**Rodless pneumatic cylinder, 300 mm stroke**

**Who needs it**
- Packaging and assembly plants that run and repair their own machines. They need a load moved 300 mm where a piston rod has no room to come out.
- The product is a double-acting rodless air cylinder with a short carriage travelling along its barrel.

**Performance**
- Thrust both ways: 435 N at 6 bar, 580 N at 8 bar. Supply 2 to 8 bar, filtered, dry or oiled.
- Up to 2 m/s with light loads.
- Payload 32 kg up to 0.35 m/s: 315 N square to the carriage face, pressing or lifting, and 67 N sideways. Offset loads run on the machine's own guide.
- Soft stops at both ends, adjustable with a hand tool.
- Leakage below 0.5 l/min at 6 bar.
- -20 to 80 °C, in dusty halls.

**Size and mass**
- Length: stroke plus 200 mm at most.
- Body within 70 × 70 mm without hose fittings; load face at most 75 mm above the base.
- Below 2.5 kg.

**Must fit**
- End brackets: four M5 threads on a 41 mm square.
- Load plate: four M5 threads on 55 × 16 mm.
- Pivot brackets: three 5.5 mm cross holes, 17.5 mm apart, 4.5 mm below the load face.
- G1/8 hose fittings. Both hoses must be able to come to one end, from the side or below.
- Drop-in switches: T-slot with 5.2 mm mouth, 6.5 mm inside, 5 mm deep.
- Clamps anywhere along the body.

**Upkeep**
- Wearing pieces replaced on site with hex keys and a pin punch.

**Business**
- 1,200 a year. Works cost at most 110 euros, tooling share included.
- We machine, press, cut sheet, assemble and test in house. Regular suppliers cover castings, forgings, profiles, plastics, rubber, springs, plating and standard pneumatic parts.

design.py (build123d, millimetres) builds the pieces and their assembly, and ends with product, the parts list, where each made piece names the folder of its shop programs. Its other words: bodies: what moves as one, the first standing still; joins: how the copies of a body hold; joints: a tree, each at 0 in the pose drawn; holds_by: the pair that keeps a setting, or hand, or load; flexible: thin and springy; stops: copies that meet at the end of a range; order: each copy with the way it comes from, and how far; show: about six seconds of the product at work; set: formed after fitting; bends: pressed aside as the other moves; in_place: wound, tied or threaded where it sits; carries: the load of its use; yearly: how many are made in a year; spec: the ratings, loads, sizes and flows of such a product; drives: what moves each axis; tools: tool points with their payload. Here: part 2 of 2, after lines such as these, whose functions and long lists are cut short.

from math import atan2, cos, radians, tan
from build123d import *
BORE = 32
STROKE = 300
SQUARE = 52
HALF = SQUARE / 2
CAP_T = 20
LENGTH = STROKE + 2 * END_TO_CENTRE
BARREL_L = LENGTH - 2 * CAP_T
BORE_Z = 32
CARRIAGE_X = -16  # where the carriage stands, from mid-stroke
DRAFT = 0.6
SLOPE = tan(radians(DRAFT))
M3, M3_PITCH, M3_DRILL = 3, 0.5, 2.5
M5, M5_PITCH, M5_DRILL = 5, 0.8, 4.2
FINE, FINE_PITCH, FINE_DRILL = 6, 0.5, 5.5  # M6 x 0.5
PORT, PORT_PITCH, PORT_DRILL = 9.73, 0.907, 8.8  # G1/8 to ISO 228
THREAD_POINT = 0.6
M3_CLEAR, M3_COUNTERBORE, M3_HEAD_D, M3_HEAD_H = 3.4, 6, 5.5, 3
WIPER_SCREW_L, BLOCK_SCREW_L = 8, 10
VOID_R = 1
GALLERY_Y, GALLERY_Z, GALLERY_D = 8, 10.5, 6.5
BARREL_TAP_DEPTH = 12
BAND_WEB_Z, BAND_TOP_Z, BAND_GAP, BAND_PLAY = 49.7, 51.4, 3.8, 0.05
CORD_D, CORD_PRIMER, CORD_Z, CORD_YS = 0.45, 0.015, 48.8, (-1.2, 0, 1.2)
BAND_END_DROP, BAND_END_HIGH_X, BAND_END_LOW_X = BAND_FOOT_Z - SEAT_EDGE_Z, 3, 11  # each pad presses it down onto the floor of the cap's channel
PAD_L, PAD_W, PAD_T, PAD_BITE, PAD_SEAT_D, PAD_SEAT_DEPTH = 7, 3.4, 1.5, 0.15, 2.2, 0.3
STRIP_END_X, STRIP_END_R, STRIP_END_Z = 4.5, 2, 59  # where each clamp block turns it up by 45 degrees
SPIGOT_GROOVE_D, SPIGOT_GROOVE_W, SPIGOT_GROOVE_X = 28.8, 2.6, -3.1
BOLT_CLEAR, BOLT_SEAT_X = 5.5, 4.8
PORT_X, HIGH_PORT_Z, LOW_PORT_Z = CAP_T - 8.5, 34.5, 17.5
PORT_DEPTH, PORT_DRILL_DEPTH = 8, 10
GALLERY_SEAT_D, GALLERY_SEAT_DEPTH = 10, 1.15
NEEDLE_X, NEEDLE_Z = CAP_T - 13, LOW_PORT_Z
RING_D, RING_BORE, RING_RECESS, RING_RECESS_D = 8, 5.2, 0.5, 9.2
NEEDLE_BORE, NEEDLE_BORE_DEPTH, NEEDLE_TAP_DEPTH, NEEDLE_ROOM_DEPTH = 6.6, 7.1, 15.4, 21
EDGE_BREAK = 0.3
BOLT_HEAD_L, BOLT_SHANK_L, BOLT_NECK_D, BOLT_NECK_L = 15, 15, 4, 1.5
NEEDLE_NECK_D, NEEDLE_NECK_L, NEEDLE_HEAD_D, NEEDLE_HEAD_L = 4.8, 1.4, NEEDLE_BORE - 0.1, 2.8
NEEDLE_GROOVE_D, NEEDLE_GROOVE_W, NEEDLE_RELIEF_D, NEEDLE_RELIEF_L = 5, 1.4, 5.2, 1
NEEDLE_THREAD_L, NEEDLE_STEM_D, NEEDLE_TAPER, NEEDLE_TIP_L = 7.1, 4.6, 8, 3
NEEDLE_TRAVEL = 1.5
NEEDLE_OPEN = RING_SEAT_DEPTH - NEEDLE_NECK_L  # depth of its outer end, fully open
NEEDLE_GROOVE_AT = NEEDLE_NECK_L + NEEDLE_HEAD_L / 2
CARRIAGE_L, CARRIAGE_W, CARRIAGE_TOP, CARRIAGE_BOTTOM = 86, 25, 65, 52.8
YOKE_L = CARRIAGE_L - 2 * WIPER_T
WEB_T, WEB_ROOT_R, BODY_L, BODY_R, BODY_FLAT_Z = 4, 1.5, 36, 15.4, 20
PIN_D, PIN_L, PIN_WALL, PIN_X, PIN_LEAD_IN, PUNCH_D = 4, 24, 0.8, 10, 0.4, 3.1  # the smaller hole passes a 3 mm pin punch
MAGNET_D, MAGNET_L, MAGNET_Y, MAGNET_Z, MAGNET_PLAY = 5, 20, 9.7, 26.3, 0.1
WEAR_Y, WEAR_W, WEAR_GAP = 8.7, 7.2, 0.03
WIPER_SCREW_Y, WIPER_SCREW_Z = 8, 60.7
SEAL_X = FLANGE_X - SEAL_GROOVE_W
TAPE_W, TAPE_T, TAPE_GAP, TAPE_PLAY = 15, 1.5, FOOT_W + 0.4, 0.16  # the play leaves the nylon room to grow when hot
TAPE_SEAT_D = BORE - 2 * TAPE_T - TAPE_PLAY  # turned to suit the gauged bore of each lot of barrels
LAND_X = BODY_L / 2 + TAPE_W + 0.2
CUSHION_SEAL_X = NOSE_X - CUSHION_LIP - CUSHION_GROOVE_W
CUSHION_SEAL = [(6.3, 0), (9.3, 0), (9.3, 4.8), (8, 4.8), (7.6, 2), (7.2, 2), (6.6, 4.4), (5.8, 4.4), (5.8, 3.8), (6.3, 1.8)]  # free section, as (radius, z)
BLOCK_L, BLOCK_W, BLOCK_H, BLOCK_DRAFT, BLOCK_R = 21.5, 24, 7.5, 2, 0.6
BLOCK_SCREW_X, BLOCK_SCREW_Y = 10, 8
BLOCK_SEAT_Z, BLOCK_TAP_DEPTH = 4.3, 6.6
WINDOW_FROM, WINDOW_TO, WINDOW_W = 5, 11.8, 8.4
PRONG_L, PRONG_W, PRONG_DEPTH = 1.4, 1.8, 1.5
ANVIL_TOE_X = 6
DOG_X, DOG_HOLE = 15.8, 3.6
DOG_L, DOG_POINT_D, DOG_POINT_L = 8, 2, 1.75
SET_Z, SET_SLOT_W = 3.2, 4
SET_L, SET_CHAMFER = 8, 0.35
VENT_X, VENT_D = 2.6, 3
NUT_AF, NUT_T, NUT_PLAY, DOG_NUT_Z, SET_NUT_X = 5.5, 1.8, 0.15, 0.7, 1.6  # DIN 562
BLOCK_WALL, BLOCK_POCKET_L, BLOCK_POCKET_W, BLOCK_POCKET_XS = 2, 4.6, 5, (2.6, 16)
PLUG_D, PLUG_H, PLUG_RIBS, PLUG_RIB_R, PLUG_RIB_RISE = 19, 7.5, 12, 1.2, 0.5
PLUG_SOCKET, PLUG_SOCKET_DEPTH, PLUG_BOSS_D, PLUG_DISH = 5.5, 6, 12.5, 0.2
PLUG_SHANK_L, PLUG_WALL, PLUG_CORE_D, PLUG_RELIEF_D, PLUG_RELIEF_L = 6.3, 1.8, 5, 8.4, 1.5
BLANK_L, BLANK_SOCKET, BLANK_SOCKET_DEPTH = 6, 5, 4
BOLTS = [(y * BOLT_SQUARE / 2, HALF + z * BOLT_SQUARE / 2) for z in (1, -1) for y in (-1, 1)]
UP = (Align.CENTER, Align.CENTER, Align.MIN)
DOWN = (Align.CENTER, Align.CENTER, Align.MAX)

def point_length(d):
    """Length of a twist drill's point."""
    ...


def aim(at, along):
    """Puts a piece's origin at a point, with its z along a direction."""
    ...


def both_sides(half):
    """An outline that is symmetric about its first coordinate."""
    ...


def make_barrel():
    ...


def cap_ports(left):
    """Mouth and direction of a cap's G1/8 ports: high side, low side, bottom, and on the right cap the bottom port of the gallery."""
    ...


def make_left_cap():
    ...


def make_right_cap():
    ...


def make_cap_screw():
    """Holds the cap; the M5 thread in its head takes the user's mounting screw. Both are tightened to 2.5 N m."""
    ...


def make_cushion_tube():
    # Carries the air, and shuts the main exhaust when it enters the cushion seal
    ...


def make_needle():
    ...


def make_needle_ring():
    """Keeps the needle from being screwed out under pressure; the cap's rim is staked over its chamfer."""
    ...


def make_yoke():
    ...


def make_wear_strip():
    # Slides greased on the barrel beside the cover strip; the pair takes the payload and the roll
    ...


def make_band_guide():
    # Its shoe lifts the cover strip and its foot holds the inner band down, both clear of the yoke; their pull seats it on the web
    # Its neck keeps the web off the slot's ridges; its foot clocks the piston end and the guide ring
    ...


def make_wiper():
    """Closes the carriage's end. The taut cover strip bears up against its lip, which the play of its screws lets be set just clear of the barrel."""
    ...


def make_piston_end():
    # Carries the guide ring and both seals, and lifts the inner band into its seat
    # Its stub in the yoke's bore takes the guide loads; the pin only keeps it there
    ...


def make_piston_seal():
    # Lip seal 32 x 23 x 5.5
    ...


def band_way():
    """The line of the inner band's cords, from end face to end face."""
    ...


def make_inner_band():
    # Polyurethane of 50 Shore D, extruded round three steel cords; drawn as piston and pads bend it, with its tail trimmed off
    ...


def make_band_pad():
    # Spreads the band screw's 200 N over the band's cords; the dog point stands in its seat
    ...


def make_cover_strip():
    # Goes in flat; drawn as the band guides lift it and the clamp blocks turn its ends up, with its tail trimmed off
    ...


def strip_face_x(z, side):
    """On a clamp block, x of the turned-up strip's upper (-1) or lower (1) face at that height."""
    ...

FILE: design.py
def block_rooms():
    """What the clamp block's mould forms from above, and from below."""
    top, pocket = Plane.XY.offset(BLOCK_H), NUT_AF + 2 * NUT_PLAY
    with BuildPart(mode=Mode.PRIVATE) as above:
        for z in (0, BLOCK_H):
            with BuildSketch(Plane.XY.offset(z)):
                with Locations(((WINDOW_FROM + WINDOW_TO) / 2, 0)):
                    Rectangle(WINDOW_TO - WINDOW_FROM + 2 * z * SLOPE, WINDOW_W + 2 * z * SLOPE)
        loft(ruled=True)
        # The anvil, up which the strip runs out of the window
        with BuildSketch(Plane.XZ):
            toe_z = ANVIL_TOE_X - strip_face_x(0, 1)
            Polygon((ANVIL_TOE_X, 0), (CAP_T, 0), (CAP_T, BLOCK_H), (strip_face_x(BLOCK_H, 1), BLOCK_H), (ANVIL_TOE_X, toe_z), align=None)
        extrude(amount=WINDOW_W, both=True, mode=Mode.SUBTRACT)
        with BuildSketch(top):
            with Locations((WINDOW_TO, 0)):
                with GridLocations(0, WINDOW_W - PRONG_W, 1, 2):
                    Rectangle(2 * PRONG_L, PRONG_W)
        extrude(amount=-PRONG_DEPTH)
        with Locations([(BLOCK_SCREW_X, side * BLOCK_SCREW_Y, 0) for side in (-1, 1)]):
            Cylinder(M3_CLEAR / 2, BLOCK_H, align=UP)
            with Locations((0, 0, BLOCK_SEAT_Z)):
                Cone(M3_COUNTERBORE / 2 - 0.1, M3_COUNTERBORE / 2, BLOCK_H - BLOCK_SEAT_Z, align=UP)
        with Locations((DOG_X, 0, BLOCK_H)):
            Cylinder(DOG_HOLE / 2, BLOCK_H - DOG_NUT_Z - NUT_T, align=DOWN)
        with Locations((VENT_X, BLOCK_SCREW_Y, BLOCK_H)):
            Cylinder(VENT_D / 2, BLOCK_WALL, align=DOWN)
    with BuildPart(mode=Mode.PRIVATE) as below:
        with BuildSketch(top.offset(-BLOCK_WALL)):
            with Locations([(x, side * (BLOCK_W / 2 - BLOCK_WALL - BLOCK_POCKET_W / 2)) for x in BLOCK_POCKET_XS for side in (-1, 1)]):
                RectangleRounded(BLOCK_POCKET_L, BLOCK_POCKET_W, VOID_R)
        extrude(amount=BLOCK_WALL - BLOCK_H, taper=-1)
        with BuildSketch():
            with Locations((DOG_X, 0)):
                Rectangle(pocket, pocket)
        extrude(amount=DOG_NUT_Z + NUT_T, taper=DRAFT)
        with BuildSketch():
            with Locations((SET_NUT_X + (NUT_T + NUT_PLAY) / 2, 0)):
                Rectangle(NUT_T + 2 * NUT_PLAY, pocket)
        extrude(amount=SET_Z + NUT_AF / 2, taper=DRAFT)
        with BuildSketch(Plane.YZ.offset(CAP_T - BLOCK_L)):
            with Locations((0, SET_Z)):
                Circle(SET_SLOT_W / 2 - 0.05)
            Polygon(*both_sides([(SET_SLOT_W / 2, 0), (SET_SLOT_W / 2 - 0.05, SET_Z)]), align=None)
        extrude(amount=WINDOW_FROM + BLOCK_L - CAP_T)
        # The rounded edge that turns the strip up
        with BuildSketch(Plane.XZ):
            start = strip_face_x(0, -1) - STRIP_END_R * tan(radians(45 / 2))
            Polygon((start, 0), (WINDOW_FROM, 0), (WINDOW_FROM, STRIP_END_R), (start, STRIP_END_R), align=None)
            with Locations((start, STRIP_END_R)):
                Circle(STRIP_END_R, mode=Mode.SUBTRACT)
        extrude(amount=WINDOW_W / 2, both=True)
    return above.part, below.part


def make_clamp_block():
    """Holds the ends of both bands: one set screw presses the band into the cap, one the strip onto the anvil, wherever each has been pulled to."""
    with BuildPart() as block:
        with BuildSketch():
            with Locations((CAP_T - BLOCK_L / 2, 0)):
                RectangleRounded(BLOCK_L, BLOCK_W, BLOCK_R)
        extrude(amount=BLOCK_H, taper=BLOCK_DRAFT)
        for room in block_rooms():
            add(room, mode=Mode.SUBTRACT)
    return block.part


# Bought parts


def socket_screw(length):
    """ISO 4762 M3."""
    with BuildPart() as screw:
        Cylinder(M3_HEAD_D / 2, M3_HEAD_H, align=UP)
        Cylinder(M3 / 2, length, align=DOWN)
        rims = screw.edges().filter_by(GeomType.CIRCLE).sort_by(Axis.Z)
        chamfer([rims[0], rims[-1]], EDGE_BREAK)
        with BuildSketch(Plane.XY.offset(M3_HEAD_H)):
            RegularPolygon(1.25, 6, major_radius=False)
        extrude(amount=-1.65, mode=Mode.SUBTRACT)
    return screw.part


def set_screw(length, dog=0):
    """M3 with a flat point, or a dog point of that length."""
    with BuildPart() as screw:
        Cylinder(M3 / 2, length - dog, align=DOWN)
        chamfer(screw.edges().sort_by(Axis.Z)[0], SET_CHAMFER)
        Cylinder(DOG_POINT_D / 2, length, align=DOWN)
        with BuildSketch():
            RegularPolygon(0.75, 6, major_radius=False)
        extrude(amount=-2, mode=Mode.SUBTRACT)
    return screw.part


def o_ring(bore, cord):
    with BuildPart() as ring:
        Torus((bore + cord) / 2, cord / 2)
    return ring.part


def make_wiper_screw():
    return socket_screw(WIPER_SCREW_L)


def make_block_screw():
    return socket_screw(BLOCK_SCREW_L)


def make_strip_screw():
    return set_screw(SET_L)


def make_band_screw():
    return set_screw(DOG_L, dog=DOG_POINT_L)


def make_square_nut():
    with BuildPart() as nut:
        Box(NUT_AF, NUT_AF, NUT_T, align=UP)
        Hole(M3 / 2)
    return nut.part


def make_port_plug():
    """Keeps dirt out of a G1/8 port until the hose is fitted; it holds no pressure."""
    with BuildPart() as plug:
        with BuildSketch():
            Circle(PLUG_D / 2)
            with PolarLocations(PLUG_D / 2 + PLUG_RIB_RISE - PLUG_RIB_R, PLUG_RIBS):
                Circle(PLUG_RIB_R)
        extrude(amount=PLUG_H, taper=1)
        with BuildSketch(Plane.XZ):
            Polygon((PLUG_D / 2 - 1, PLUG_H), (PLUG_D / 2 + 1, PLUG_H - 1.4), (PLUG_D / 2 + 1, PLUG_H), align=None)
            Polygon((0, PLUG_H - PLUG_DISH), (PLUG_BOSS_D / 2, PLUG_H - PLUG_DISH), (PLUG_BOSS_D / 2 + PLUG_DISH, PLUG_H), (0, PLUG_H), align=None)
            Polygon((PLUG_BOSS_D / 2 - 0.5, 0), (PLUG_D / 2 - PLUG_WALL, 0), (PLUG_D / 2 - PLUG_WALL - 0.1, PLUG_H - PLUG_WALL),
                    (PLUG_BOSS_D / 2 - 0.4, PLUG_H - PLUG_WALL), align=None)
        revolve(axis=Axis.Z, mode=Mode.SUBTRACT)
        with BuildSketch(Plane.XZ):
            Polygon((0, 0), (0, -PLUG_SHANK_L), (PORT / 2 - THREAD_POINT, -PLUG_SHANK_L), (PORT / 2, THREAD_POINT - PLUG_SHANK_L), (PORT / 2, -PLUG_RELIEF_L),
                    (PLUG_RELIEF_D / 2, -PLUG_RELIEF_L), (PLUG_RELIEF_D / 2, 0), align=None)
        revolve(axis=Axis.Z)
        with Locations((0, 0, -PLUG_SHANK_L)):
            Cone(PLUG_CORE_D / 2, PLUG_CORE_D / 2 - 0.1, PLUG_SHANK_L + PLUG_H - PLUG_SOCKET_DEPTH - PLUG_WALL, align=UP, mode=Mode.SUBTRACT)
        with BuildSketch(Plane.XY.offset(PLUG_H)):
            RegularPolygon(PLUG_SOCKET / 2 + 0.1, 6, major_radius=False, rotation=15)
        extrude(amount=-PLUG_SOCKET_DEPTH, taper=DRAFT, mode=Mode.SUBTRACT)
    return plug.part


def make_blanking_plug():
    with BuildPart() as plug:
        Cylinder(PORT / 2, BLANK_L, align=UP)
        chamfer(plug.edges().filter_by(GeomType.CIRCLE), 0.5)
        with BuildSketch():
            RegularPolygon(BLANK_SOCKET / 2, 6, major_radius=False)
        extrude(amount=BLANK_SOCKET_DEPTH, mode=Mode.SUBTRACT)
    return plug.part


def make_piston_pin():
    """ISO 8752, as its hole closes it from 4.5 mm."""
    with BuildPart() as pin:
        Cylinder(PIN_D / 2, PIN_L, align=UP)
        chamfer(pin.edges().filter_by(GeomType.CIRCLE), 0.4)
        Hole(PIN_D / 2 - PIN_WALL)
        Box(0.3, PIN_D, PIN_L, align=(Align.CENTER, Align.MIN, Align.MIN), mode=Mode.SUBTRACT)
    return pin.part


def make_guide_ring():
    # Guide tape, wrapped round its seat between the yoke and the land, and open at the top for the band
    with BuildPart() as ring:
        with BuildSketch(Plane.YZ):
            Circle(TAPE_SEAT_D / 2 + TAPE_T)
            Circle(TAPE_SEAT_D / 2, mode=Mode.SUBTRACT)
            Rectangle(TAPE_GAP, BORE, align=(Align.CENTER, Align.MIN), mode=Mode.SUBTRACT)
        extrude(amount=TAPE_W / 2, both=True)
    return ring.part


def make_band_cord():
    # Stranded steel; the three stretch by 0.1 mm under the piston's drag
    with BuildPart() as cord:
        with BuildSketch(Plane.YZ.offset(-LENGTH / 2)):
            with Locations((0, CORD_Z - BAND_END_DROP)):
                Circle(CORD_D / 2)
        sweep(path=band_way())
    return cord.part


def make_magnet():
    """Neodymium rod of a 120 C grade, magnetised along the stroke. The pair, with like poles one way, gives 3.5 mT or more in all three switch slots."""
    with BuildPart() as magnet:
        Cylinder(MAGNET_D / 2, MAGNET_L, align=UP)
        chamfer(magnet.edges().filter_by(GeomType.CIRCLE), 0.15)
    return magnet.part


def make_cushion_seal():
    """12 x 18 x 4.8, drawn free. Its lip shuts on the tube while the piston runs in, and lifts to let air through for the return."""
    with BuildPart() as seal:
        with BuildSketch(Plane.XZ):
            Polygon(*CUSHION_SEAL, align=None)
        revolve(axis=Axis.Z)
    return seal.part


def make_cap_o_ring():
    return o_ring(28, 2)


def make_gallery_o_ring():
    return o_ring(7, 1.5)


def make_needle_o_ring():
    return o_ring(5, 1)


if __name__ == "__main__":
    ENDS = [Pos(-BARREL_L / 2, 0, 0) * Rot(0, 0, 180), Pos(BARREL_L / 2, 0, 0)]  # left, right
    LEFT, RIGHT = ENDS
    BLOCKS = [end * Pos(0, 0, SQUARE) for end in ENDS]
    NEEDLES = [end * aim((NEEDLE_X, -HALF, NEEDLE_Z), (0, 1, 0)) for end in ENDS]
    NEEDLE_AT = NEEDLE_OPEN + NEEDLE_TRAVEL / 2
    CARRIAGE = Pos(CARRIAGE_X, 0, 0)
    SIDES = [CARRIAGE * Rot(0, 0, 180), CARRIAGE]
    PISTONS = [side * Pos(0, 0, BORE_Z) for side in SIDES]
    LEFT_PORTS = [LEFT * aim(*port) for port in cap_ports(left=True)]
    RIGHT_PORTS = [RIGHT * aim(*port) for port in cap_ports(left=False)]
    OUTWARD = (1, 0, 0)
    PAD_Z = BAND_WEB_Z - BAND_END_DROP - PAD_BITE
    DOG_Z = PAD_Z + PAD_T - PAD_SEAT_DEPTH - point_length(PAD_SEAT_D - DOG_POINT_D)
    SET_X = strip_face_x(SET_Z - M3 / 2 + SET_CHAMFER, -1)

    cap_screw, cushion_tube, needle, needle_ring = make_cap_screw(), make_cushion_tube(), make_needle(), make_needle_ring()
    cap_o_ring, gallery_o_ring, needle_o_ring = make_cap_o_ring(), make_gallery_o_ring(), make_needle_o_ring()
    port_plug, blanking_plug, clamp_block, block_screw = make_port_plug(), make_blanking_plug(), make_clamp_block(), make_block_screw()
    square_nut, band_screw, strip_screw = make_square_nut(), make_band_screw(), make_strip_screw()
    piston_end, piston_seal, cushion_seal, piston_pin = make_piston_end(), make_piston_seal(), make_cushion_seal(), make_piston_pin()
    magnet, wear_strip, wiper, wiper_screw = make_magnet(), make_wear_strip(), make_wiper(), make_wiper_screw()
    band_cord, band_pad, band_guide, guide_ring = make_band_cord(), make_band_pad(), make_band_guide(), make_guide_ring()

    assembly = Compound(children=[
        Location() * make_barrel(),  # Barrel-1
        LEFT * make_left_cap(),  # Left cap-1
        RIGHT * make_right_cap(),  # Right cap-1
        *[end * aim((BOLT_SEAT_X, y, z), OUTWARD) * cap_screw for end in ENDS for y, z in BOLTS],  # Cap screw
        *[end * aim((SPIGOT_GROOVE_X, 0, BORE_Z), OUTWARD) * cap_o_ring for end in ENDS],  # Cap O-ring
        *[end * aim((GALLERY_SEAT_DEPTH / 2, y, GALLERY_Z), OUTWARD) * gallery_o_ring for end, y in zip(ENDS, (-GALLERY_Y, GALLERY_Y))],  # Gallery O-ring
        *[end * aim((0, 0, BORE_Z), (-1, 0, 0)) * cushion_tube for end in ENDS],  # Cushion tube
        *[place * Pos(0, 0, NEEDLE_AT) * needle for place in NEEDLES],  # Needle
        *[place * Pos(0, 0, NEEDLE_AT + NEEDLE_GROOVE_AT) * needle_o_ring for place in NEEDLES],  # Needle O-ring
        *[place * Pos(0, 0, RING_RECESS) * needle_ring for place in NEEDLES],  # Needle ring
        *[place * Rot(180, 0, 0) * port_plug for place in (LEFT_PORTS[1], RIGHT_PORTS[0])],  # Port plug
        *[place * Pos(0, 0, EDGE_BREAK) * blanking_plug for place in (LEFT_PORTS[0], LEFT_PORTS[2], *RIGHT_PORTS[1:])],  # Blanking plug
        Location() * make_inner_band(),  # Inner band-1
        *[Pos(0, y, 0) * band_cord for y in CORD_YS],  # Band cord
        *[end * Pos(DOG_X, 0, PAD_Z) * band_pad for end in ENDS],  # Band pad
        Location() * make_cover_strip(),  # Cover strip-1
        *[place * clamp_block for place in BLOCKS],  # Clamp block
        *[place * Pos(BLOCK_SCREW_X, side * BLOCK_SCREW_Y, BLOCK_SEAT_Z) * block_screw for place in BLOCKS for side in (-1, 1)],  # Block screw
        *[place * seat * square_nut for place in BLOCKS for seat in (Pos(DOG_X, 0, DOG_NUT_Z), Pos(SET_NUT_X, 0, SET_Z) * Rot(0, 90, 0))],  # Square nut
        *[end * Pos(DOG_X, 0, DOG_Z + DOG_L) * band_screw for end in ENDS],  # Band screw
        *[place * aim((SET_X - SET_L, 0, SET_Z), (-1, 0, 0)) * strip_screw for place in BLOCKS],  # Strip screw
        CARRIAGE * make_yoke(),  # Yoke-1
        *[side * band_guide for side in SIDES],  # Band guide
        *[place * piston_end for place in PISTONS],  # Piston end
        *[place * Pos((BODY_L / 2 + LAND_X) / 2, 0, 0) * guide_ring for place in PISTONS],  # Guide ring
        *[place * aim((SEAL_X, 0, 0), OUTWARD) * piston_seal for place in PISTONS],  # Piston seal
        *[place * aim((CUSHION_SEAL_X, 0, 0), OUTWARD) * cushion_seal for place in PISTONS],  # Cushion seal
        *[place * aim((PIN_X, -PIN_L / 2, 0), (0, 1, 0)) * piston_pin for place in PISTONS],  # Piston pin
        *[CARRIAGE * aim((-MAGNET_L / 2, y, MAGNET_Z), (1, 0, 0)) * magnet for y in (-MAGNET_Y, MAGNET_Y)],  # Magnet

        *[side * Pos(0, WEAR_Y, 0) * wear_strip for side in SIDES],  # Wear strip
        *[side * Pos(YOKE_L / 2, 0, 0) * wiper for side in SIDES],  # Wiper
        *[side * aim((CARRIAGE_L / 2 - M3_HEAD_H, y, WIPER_SCREW_Z), OUTWARD) * wiper_screw for side in SIDES for y in (-WIPER_SCREW_Y, WIPER_SCREW_Y)],  # Wiper screw
    ])


def copies(name, *numbers):
    return [f"{name}-{n}" for n in numbers]


def thread(male, d, pitch, start, along, length):
    return {"male": male, "d": d, "pitch": pitch, "from": list(start), "to": [a + length * b for a, b in zip(start, along)]}


def cap_threads(left):
    needle_thread = thread(False, FINE, FINE_PITCH, (NEEDLE_X, NEEDLE_BORE_DEPTH - HALF, NEEDLE_Z), (0, 1, 0), NEEDLE_TAP_DEPTH - NEEDLE_BORE_DEPTH)
    return [needle_thread, *[thread(False, PORT, PORT_PITCH, *port, PORT_DEPTH) for port in cap_ports(left)]]


def put(names, way, travel):
    return {"put": names, "from": way, "travel": travel}


def cap_steps(n, name, end, blanks):
    """Fits out cap n; end is -1 on the left and 1 on the right."""
    inner, needle_side = [-end, 0, 0], [0, -end, 0]
    return [
        {"group": f"needle {n}", "steps": [{"put": [f"Needle-{n}"]}, put([f"Needle O-ring-{n}"], needle_side, 10)]},
        {"group": name.lower(), "steps": [
            {"put": [f"{name}-1"]},
            put([f"Cushion tube-{n}"], inner, 20),
            put([f"@needle {n}"], needle_side, 30),
            put([f"Needle ring-{n}"], needle_side, 10),
            put(copies("Blanking plug", blanks[0]), [0, 1, 0], 12),
            put(copies("Blanking plug", *blanks[1:]), [0, 0, -1], 12),
            put([f"Cap O-ring-{n}", f"Gallery O-ring-{n}"], inner, 40),
        ]},
    ]


def piston_steps(n, end):
    return {"group": f"piston end {n}", "steps": [
        {"put": [f"Piston end-{n}"]},
        put([f"Piston seal-{n}", f"Cushion seal-{n}"], [end, 0, 0], 20),
        put([f"Guide ring-{n}"], [-end, 0, 0], 35),
    ]}


def block_steps(n, end):
    return [
        {"group": f"clamp {n}", "steps": [{"put": [f"Clamp block-{n}"]}, put(copies("Square nut", 2 * n - 1, 2 * n), [0, 0, -1], 10)]},
        put([f"@clamp {n}"], [0, 0, 1], 15),
        put(copies("Block screw", 2 * n - 1, 2 * n), [0, 0, 1], 20),
        put([f"Strip screw-{n}"], [-end, 0, 0], 15),
        put([f"Band pad-{n}"], [end, 0, 0], 10),
        put([f"Band screw-{n}"], [0, 0, 1], 15),
    ]


LEFT_END, RIGHT_END = -STROKE / 2 - CARRIAGE_X, STROKE / 2 - CARRIAGE_X
NEEDLE_TURN = 360 * NEEDLE_TRAVEL / FINE_PITCH / 2
GUIDES, CORDS, PINS = copies("Band guide", 1, 2), copies("Band cord", 1, 2, 3), copies("Piston pin", 1, 2)
PISTON_PARTS = ["Yoke-1", *GUIDES, *copies("Piston end", 1, 2), *copies("Piston seal", 1, 2), *copies("Cushion seal", 1, 2)]

product = {
    "name": "Rodless pneumatic cylinder, 32 mm bore, 300 mm stroke, short carriage",
    "yearly": 1200,
    "pieces": {
        "Barrel": {"folder": "barrel", "material": "aluminium 6063-T6", "finish": "anodised aluminium",
                   "threads": [thread(False, M5, M5_PITCH, (end * BARREL_L / 2, y, z), (-end, 0, 0), BARREL_TAP_DEPTH) for end in (-1, 1) for y, z in BOLTS]},
        # Each cap is staked once its needle ring is in.
        "Left cap": {"folder": "left_cap", "material": "aluminium 6061-T6", "finish": "anodised aluminium", "threads": cap_threads(left=True), "set": True},
        "Right cap": {"folder": "right_cap", "material": "aluminium 6061-T6", "finish": "anodised aluminium", "threads": cap_threads(left=False), "set": True},
        "Cap screw": {"folder": "cap_screw", "material": "stainless steel 303", "finish": "stainless steel",
                      "threads": [thread(True, M5, M5_PITCH, (0, 0, -BOLT_NECK_L), (0, 0, -1), BOLT_SHANK_L - BOLT_NECK_L)]},
        "Cushion tube": {"folder": "cushion_tube", "material": "aluminium 6061-T6", "finish": "aluminium"},
        "Needle": {"folder": "needle", "material": "brass C360", "finish": "brass",
                   "threads": [thread(True, FINE, FINE_PITCH, (0, 0, NEEDLE_NECK_L + NEEDLE_HEAD_L + NEEDLE_RELIEF_L), (0, 0, 1), NEEDLE_THREAD_L)]},
        "Needle ring": {"folder": "needle_ring", "material": "stainless steel 303", "finish": "stainless steel"},
        "Yoke": {"folder": "yoke", "material": "aluminium 6061-T6", "finish": "anodised aluminium"},
        "Piston end": {"folder": "piston_end", "material": "PA6-GF30", "finish": "#e4dfc8 plastic"},
        "Band guide": {"folder": "band_guide", "material": "acetal (POM)", "finish": "white plastic"},
        "Piston seal": {"folder": "piston_seal", "material": "TPU", "finish": "#1f6f6a plastic"},
        # The band takes no lasting set: it is straight, and bends elastically under the yoke
        "Inner band": {"folder": "inner_band", "material": "TPU", "finish": "black plastic", "flexible": True, "set": True},
        "Cover strip": {"folder": "cover_strip", "material": "stainless spring steel 301", "finish": "stainless steel", "flexible": True, "set": True},
        "Band pad": {"folder": "band_pad", "material": "steel DC01", "finish": "blackened steel"},
        "Wear strip": {"folder": "wear_strip", "material": "acetal (POM)", "finish": "black plastic"},
        "Wiper": {"folder": "wiper", "material": "acetal (POM)", "finish": "#a4a7a8 plastic"},
        "Clamp block": {"folder": "clamp_block", "material": "PA6-GF30", "finish": "#6c6966 plastic"},
        "Port plug": {"bought": "G1/8 plastic screw protection plug with ribbed head", "material": "HDPE", "finish": "black plastic", "grams": 1.6,
                      "threads": [thread(True, PORT, PORT_PITCH, (0, 0, -PLUG_RELIEF_L), (0, 0, -1), PLUG_SHANK_L - PLUG_RELIEF_L)]},
        "Blanking plug": {"bought": "G1/8 hexagon socket blanking plug with thread sealant", "material": "brass", "finish": "nickel", "grams": 3,
                          "threads": [thread(True, PORT, PORT_PITCH, (0, 0, 0), (0, 0, 1), BLANK_L)]},
        "Guide ring": {"bought": f"guide tape {TAPE_W} x {TAPE_T}, carbon-filled PTFE, cut to length", "material": "PTFE", "finish": "#3a3a3a plastic", "grams": 4},
        "Band cord": {"bought": f"stranded steel belt cord {CORD_D}, 7 x 3, zinc coated", "material": "steel cord", "finish": "zinc steel", "grams": 0.35, "flexible": True},
        "Cushion seal": {"bought": "pneumatic cushion seal 12 x 18 x 4.8, NBR", "material": "rubber NBR", "finish": "black rubber", "grams": 0.6},
        "Cap O-ring": {"bought": "ORING 28x2", "material": "rubber NBR"},
        "Gallery O-ring": {"bought": "ORING 7x1.5", "material": "rubber NBR"},
        "Needle O-ring": {"bought": "ORING 5x1", "material": "rubber NBR"},
        "Piston pin": {"bought": f"ISO 8752 slotted spring pin {PIN_D} x {PIN_L}", "material": "spring steel", "finish": "blackened steel", "grams": 1.5},
        "Magnet": {"bought": f"MAGNET {MAGNET_D}x{MAGNET_L}"},
        "Wiper screw": {"bought": f"ISO4762 M3x{WIPER_SCREW_L}", "finish": "stainless steel"},
        "Block screw": {"bought": f"ISO4762 M3x{BLOCK_SCREW_L}", "finish": "stainless steel"},
        "Strip screw": {"bought": f"ISO4026 M3x{SET_L}", "finish": "blackened steel"},
        "Band screw": {"bought": f"ISO 4028 dog-point set screw M3 x {DOG_L}", "material": "steel", "finish": "blackened steel", "grams": 0.3,
                       "threads": [thread(True, M3, M3_PITCH, (0, 0, 0), (0, 0, -1), DOG_L - DOG_POINT_L)]},
        "Square nut": {"bought": "DIN 562 square nut M3", "material": "steel", "finish": "zinc steel", "grams": 0.3,
                       "threads": [thread(False, M3, M3_PITCH, (0, 0, 0), (0, 0, 1), NUT_T)]},
    },
    "bodies": {
        "barrel": ["Barrel-1"],
        "carriage": [*PISTON_PARTS, *copies("Guide ring", 1, 2), *PINS, *copies("Magnet", 1, 2), *copies("Wear strip", 1, 2),
                     *copies("Wiper", 1, 2), *copies("Wiper screw", 1, 2, 3, 4)],
        "left needle": ["Needle-1", "Needle O-ring-1"],
        "right needle": ["Needle-2", "Needle O-ring-2"],
    },
    # The cap, block, wiper and set screws also take threadlocker, which is not listed
    "joins": [
        ["Cushion tube-1", "Left cap-1", "press"], ["Cushion tube-2", "Right cap-1", "press"],
        ["Left cap-1", "Needle ring-1", "stake"], ["Right cap-1", "Needle ring-2", "stake"],
        *[[part, "Yoke-1", "press"] for part in (*PINS, *GUIDES)],
        *[[cord, "Inner band-1", "glue"] for cord in CORDS],  # an adhesive primer bonds them as the band is extruded round them
        *[[magnet, "Yoke-1", "glue"] for magnet in copies("Magnet", 1, 2)],
    ],
    "joints": [
        {"name": "stroke", "type": "slide", "on": "barrel", "moves": "carriage", "at": [CARRIAGE_X, 0, BORE_Z], "axis": [1, 0, 0], "range": [LEFT_END, RIGHT_END]},
        *[{"name": f"{side} cushion", "type": "screw", "on": "barrel", "moves": f"{side} needle", "at": [end * (BARREL_L / 2 + NEEDLE_X), -end * HALF, NEEDLE_Z],
           "axis": [0, end, 0], "pitch": FINE_PITCH, "range": [-NEEDLE_TURN, NEEDLE_TURN], "holds_by": [f"Needle O-ring-{n}", f"{side.title()} cap-1"]}
          for n, side, end in ((1, "left", -1), (2, "right", 1))],
    ],
    "stops": [
        {"joint": "stroke", "at": LEFT_END, "between": ["Piston end-1", "Left cap-1"]},
        {"joint": "stroke", "at": RIGHT_END, "between": ["Piston end-2", "Right cap-1"]},
        {"joint": "left cushion", "at": NEEDLE_TURN, "between": ["Needle-1", "Left cap-1"]},
        {"joint": "left cushion", "at": -NEEDLE_TURN, "between": ["Needle-1", "Needle ring-1"]},
        {"joint": "right cushion", "at": NEEDLE_TURN, "between": ["Needle-2", "Right cap-1"]},
        {"joint": "right cushion", "at": -NEEDLE_TURN, "between": ["Needle-2", "Needle ring-2"]},
    ],
    "bends": [*[[band, part] for band in ("Inner band-1", *CORDS) for part in PISTON_PARTS],
              *[["Cover strip-1", part] for part in ("Yoke-1", *GUIDES, *copies("Wiper", 1, 2))]],
    # 804 mm2 of piston, less a tenth for friction: 435 N at 6 bar, 580 N at 8 bar. An outside 5/2 valve feeds the ports; there are no electrics.
    "drives": [{"joint": "stroke", "by": ["Barrel-1", "Piston end-2"], "rated": 435, "peak": 580, "speed": 2000}],
    "tools": [{"on": "Yoke-1", "at": [CARRIAGE_X, 0, CARRIAGE_TOP], "payload_kg": 32}],  # up to 0.35 m/s, which leaves 2 J for a cushion to take
    "carries": [{"on": ["Yoke-1"], "newtons": 315}],
    "order": [
        *cap_steps(1, "Left cap", -1, (1, 2)),
        *cap_steps(2, "Right cap", 1, (3, 4, 5)),
        piston_steps(1, -1),
        piston_steps(2, 1),
        {"group": "band", "steps": [{"put": CORDS}, {"put": ["Inner band-1"], "in_place": "poured"}]},  # extruded round its cords
        {"group": "piston", "steps": [
            {"put": ["Yoke-1"]},
            put(copies("Magnet", 1, 2), [1, 0, 0], YOKE_L),
            put(["Band guide-1"], [-1, 0, 0], 25),
            put(["Band guide-2"], [1, 0, 0], 25),
            put(["@piston end 1"], [-1, 0, 0], 40),
            put(["@piston end 2"], [1, 0, 0], 40),
            put(PINS, [0, 1, 0], 32),
            {"put": ["@band"], "in_place": "threaded"},
        ]},
        {"put": ["Barrel-1"]},
        # Bore, bands and wear strips are greased. The piston is run once from end to end, which snaps the band in, before the caps go on.
        put(["@piston"], [-1, 0, 0], LENGTH),
        put(["@left cap"], [-1, 0, 0], 55),
        put(copies("Cap screw", 1, 2, 3, 4), [-1, 0, 0], 40),
        put(["@right cap"], [1, 0, 0], 55),
        put(copies("Cap screw", 5, 6, 7, 8), [1, 0, 0], 40),
        {"put": ["Cover strip-1"], "in_place": "threaded"},
        put(copies("Wear strip", 1, 2), [1, 0, 0], YOKE_L + 5),
        put(["Wiper-1"], [-1, 0, 0], 12),
        put(copies("Wiper screw", 1, 2), [-1, 0, 0], 15),
        put(["Wiper-2"], [1, 0, 0], 12),
        put(copies("Wiper screw", 3, 4), [1, 0, 0], 15),
        # Both left ends are clamped first. The right tails are pulled, the band's with 30 N and the strip's with 60 N, clamped and trimmed; both stay taut down to -20 C.
        *block_steps(1, -1),
        *block_steps(2, 1),
        put(copies("Port plug", 1, 2), [0, -1, 0], 12),
    ],
    "show": [
        {"move": {"stroke": RIGHT_END}, "seconds": 1.2},
        {"move": {"left cushion": 180, "right cushion": 180}, "seconds": 0.6},
        {"move": {"stroke": LEFT_END}, "seconds": 1.6},
        {"move": {"stroke": RIGHT_END}, "seconds": 1.6},
        {"move": {"stroke": 0}, "seconds": 1.2},
    ],
    "spec": {
        "grams": 2100,
        "size": [None, None, CARRIAGE_TOP],
        "mates": [["Left cap-1", "G1/8"], ["Right cap-1", "G1/8"], ["Yoke-1", "M5"], ["Cap screw-1", "M5"]],
        "work": [{"drive": "stroke", "by": "fluid", "out": "stroke", "travel": STROKE, "newtons": 435, "rated": 483}],  # at 6 bar
        "loads": [{"in": "Barrel-1", "bar": 8}, {"on": "Yoke-1", "newtons": 435, "way": [1, 0, 0]}, {"on": "Yoke-1", "newtons": 67, "way": [0, 1, 0]},
                  {"on": "Yoke-1", "newtons": 315, "way": [0, 0, 1]}],
        "flows": [  # each front port to its own chamber, and the right cap's rear port through the gallery to the left chamber
            {"of": "air", "bar": 8, "bore": 5, "in": [end * (BARREL_L / 2 + PORT_X), side * (HALF - PORT_DEPTH - 1), z], "out": [chamber * STROKE / 2, 0, BORE_Z]}
            for end, side, z, chamber in ((-1, -1, LOW_PORT_Z, -1), (1, -1, HIGH_PORT_Z, 1), (1, 1, LOW_PORT_Z, -1))
        ],
    },
}
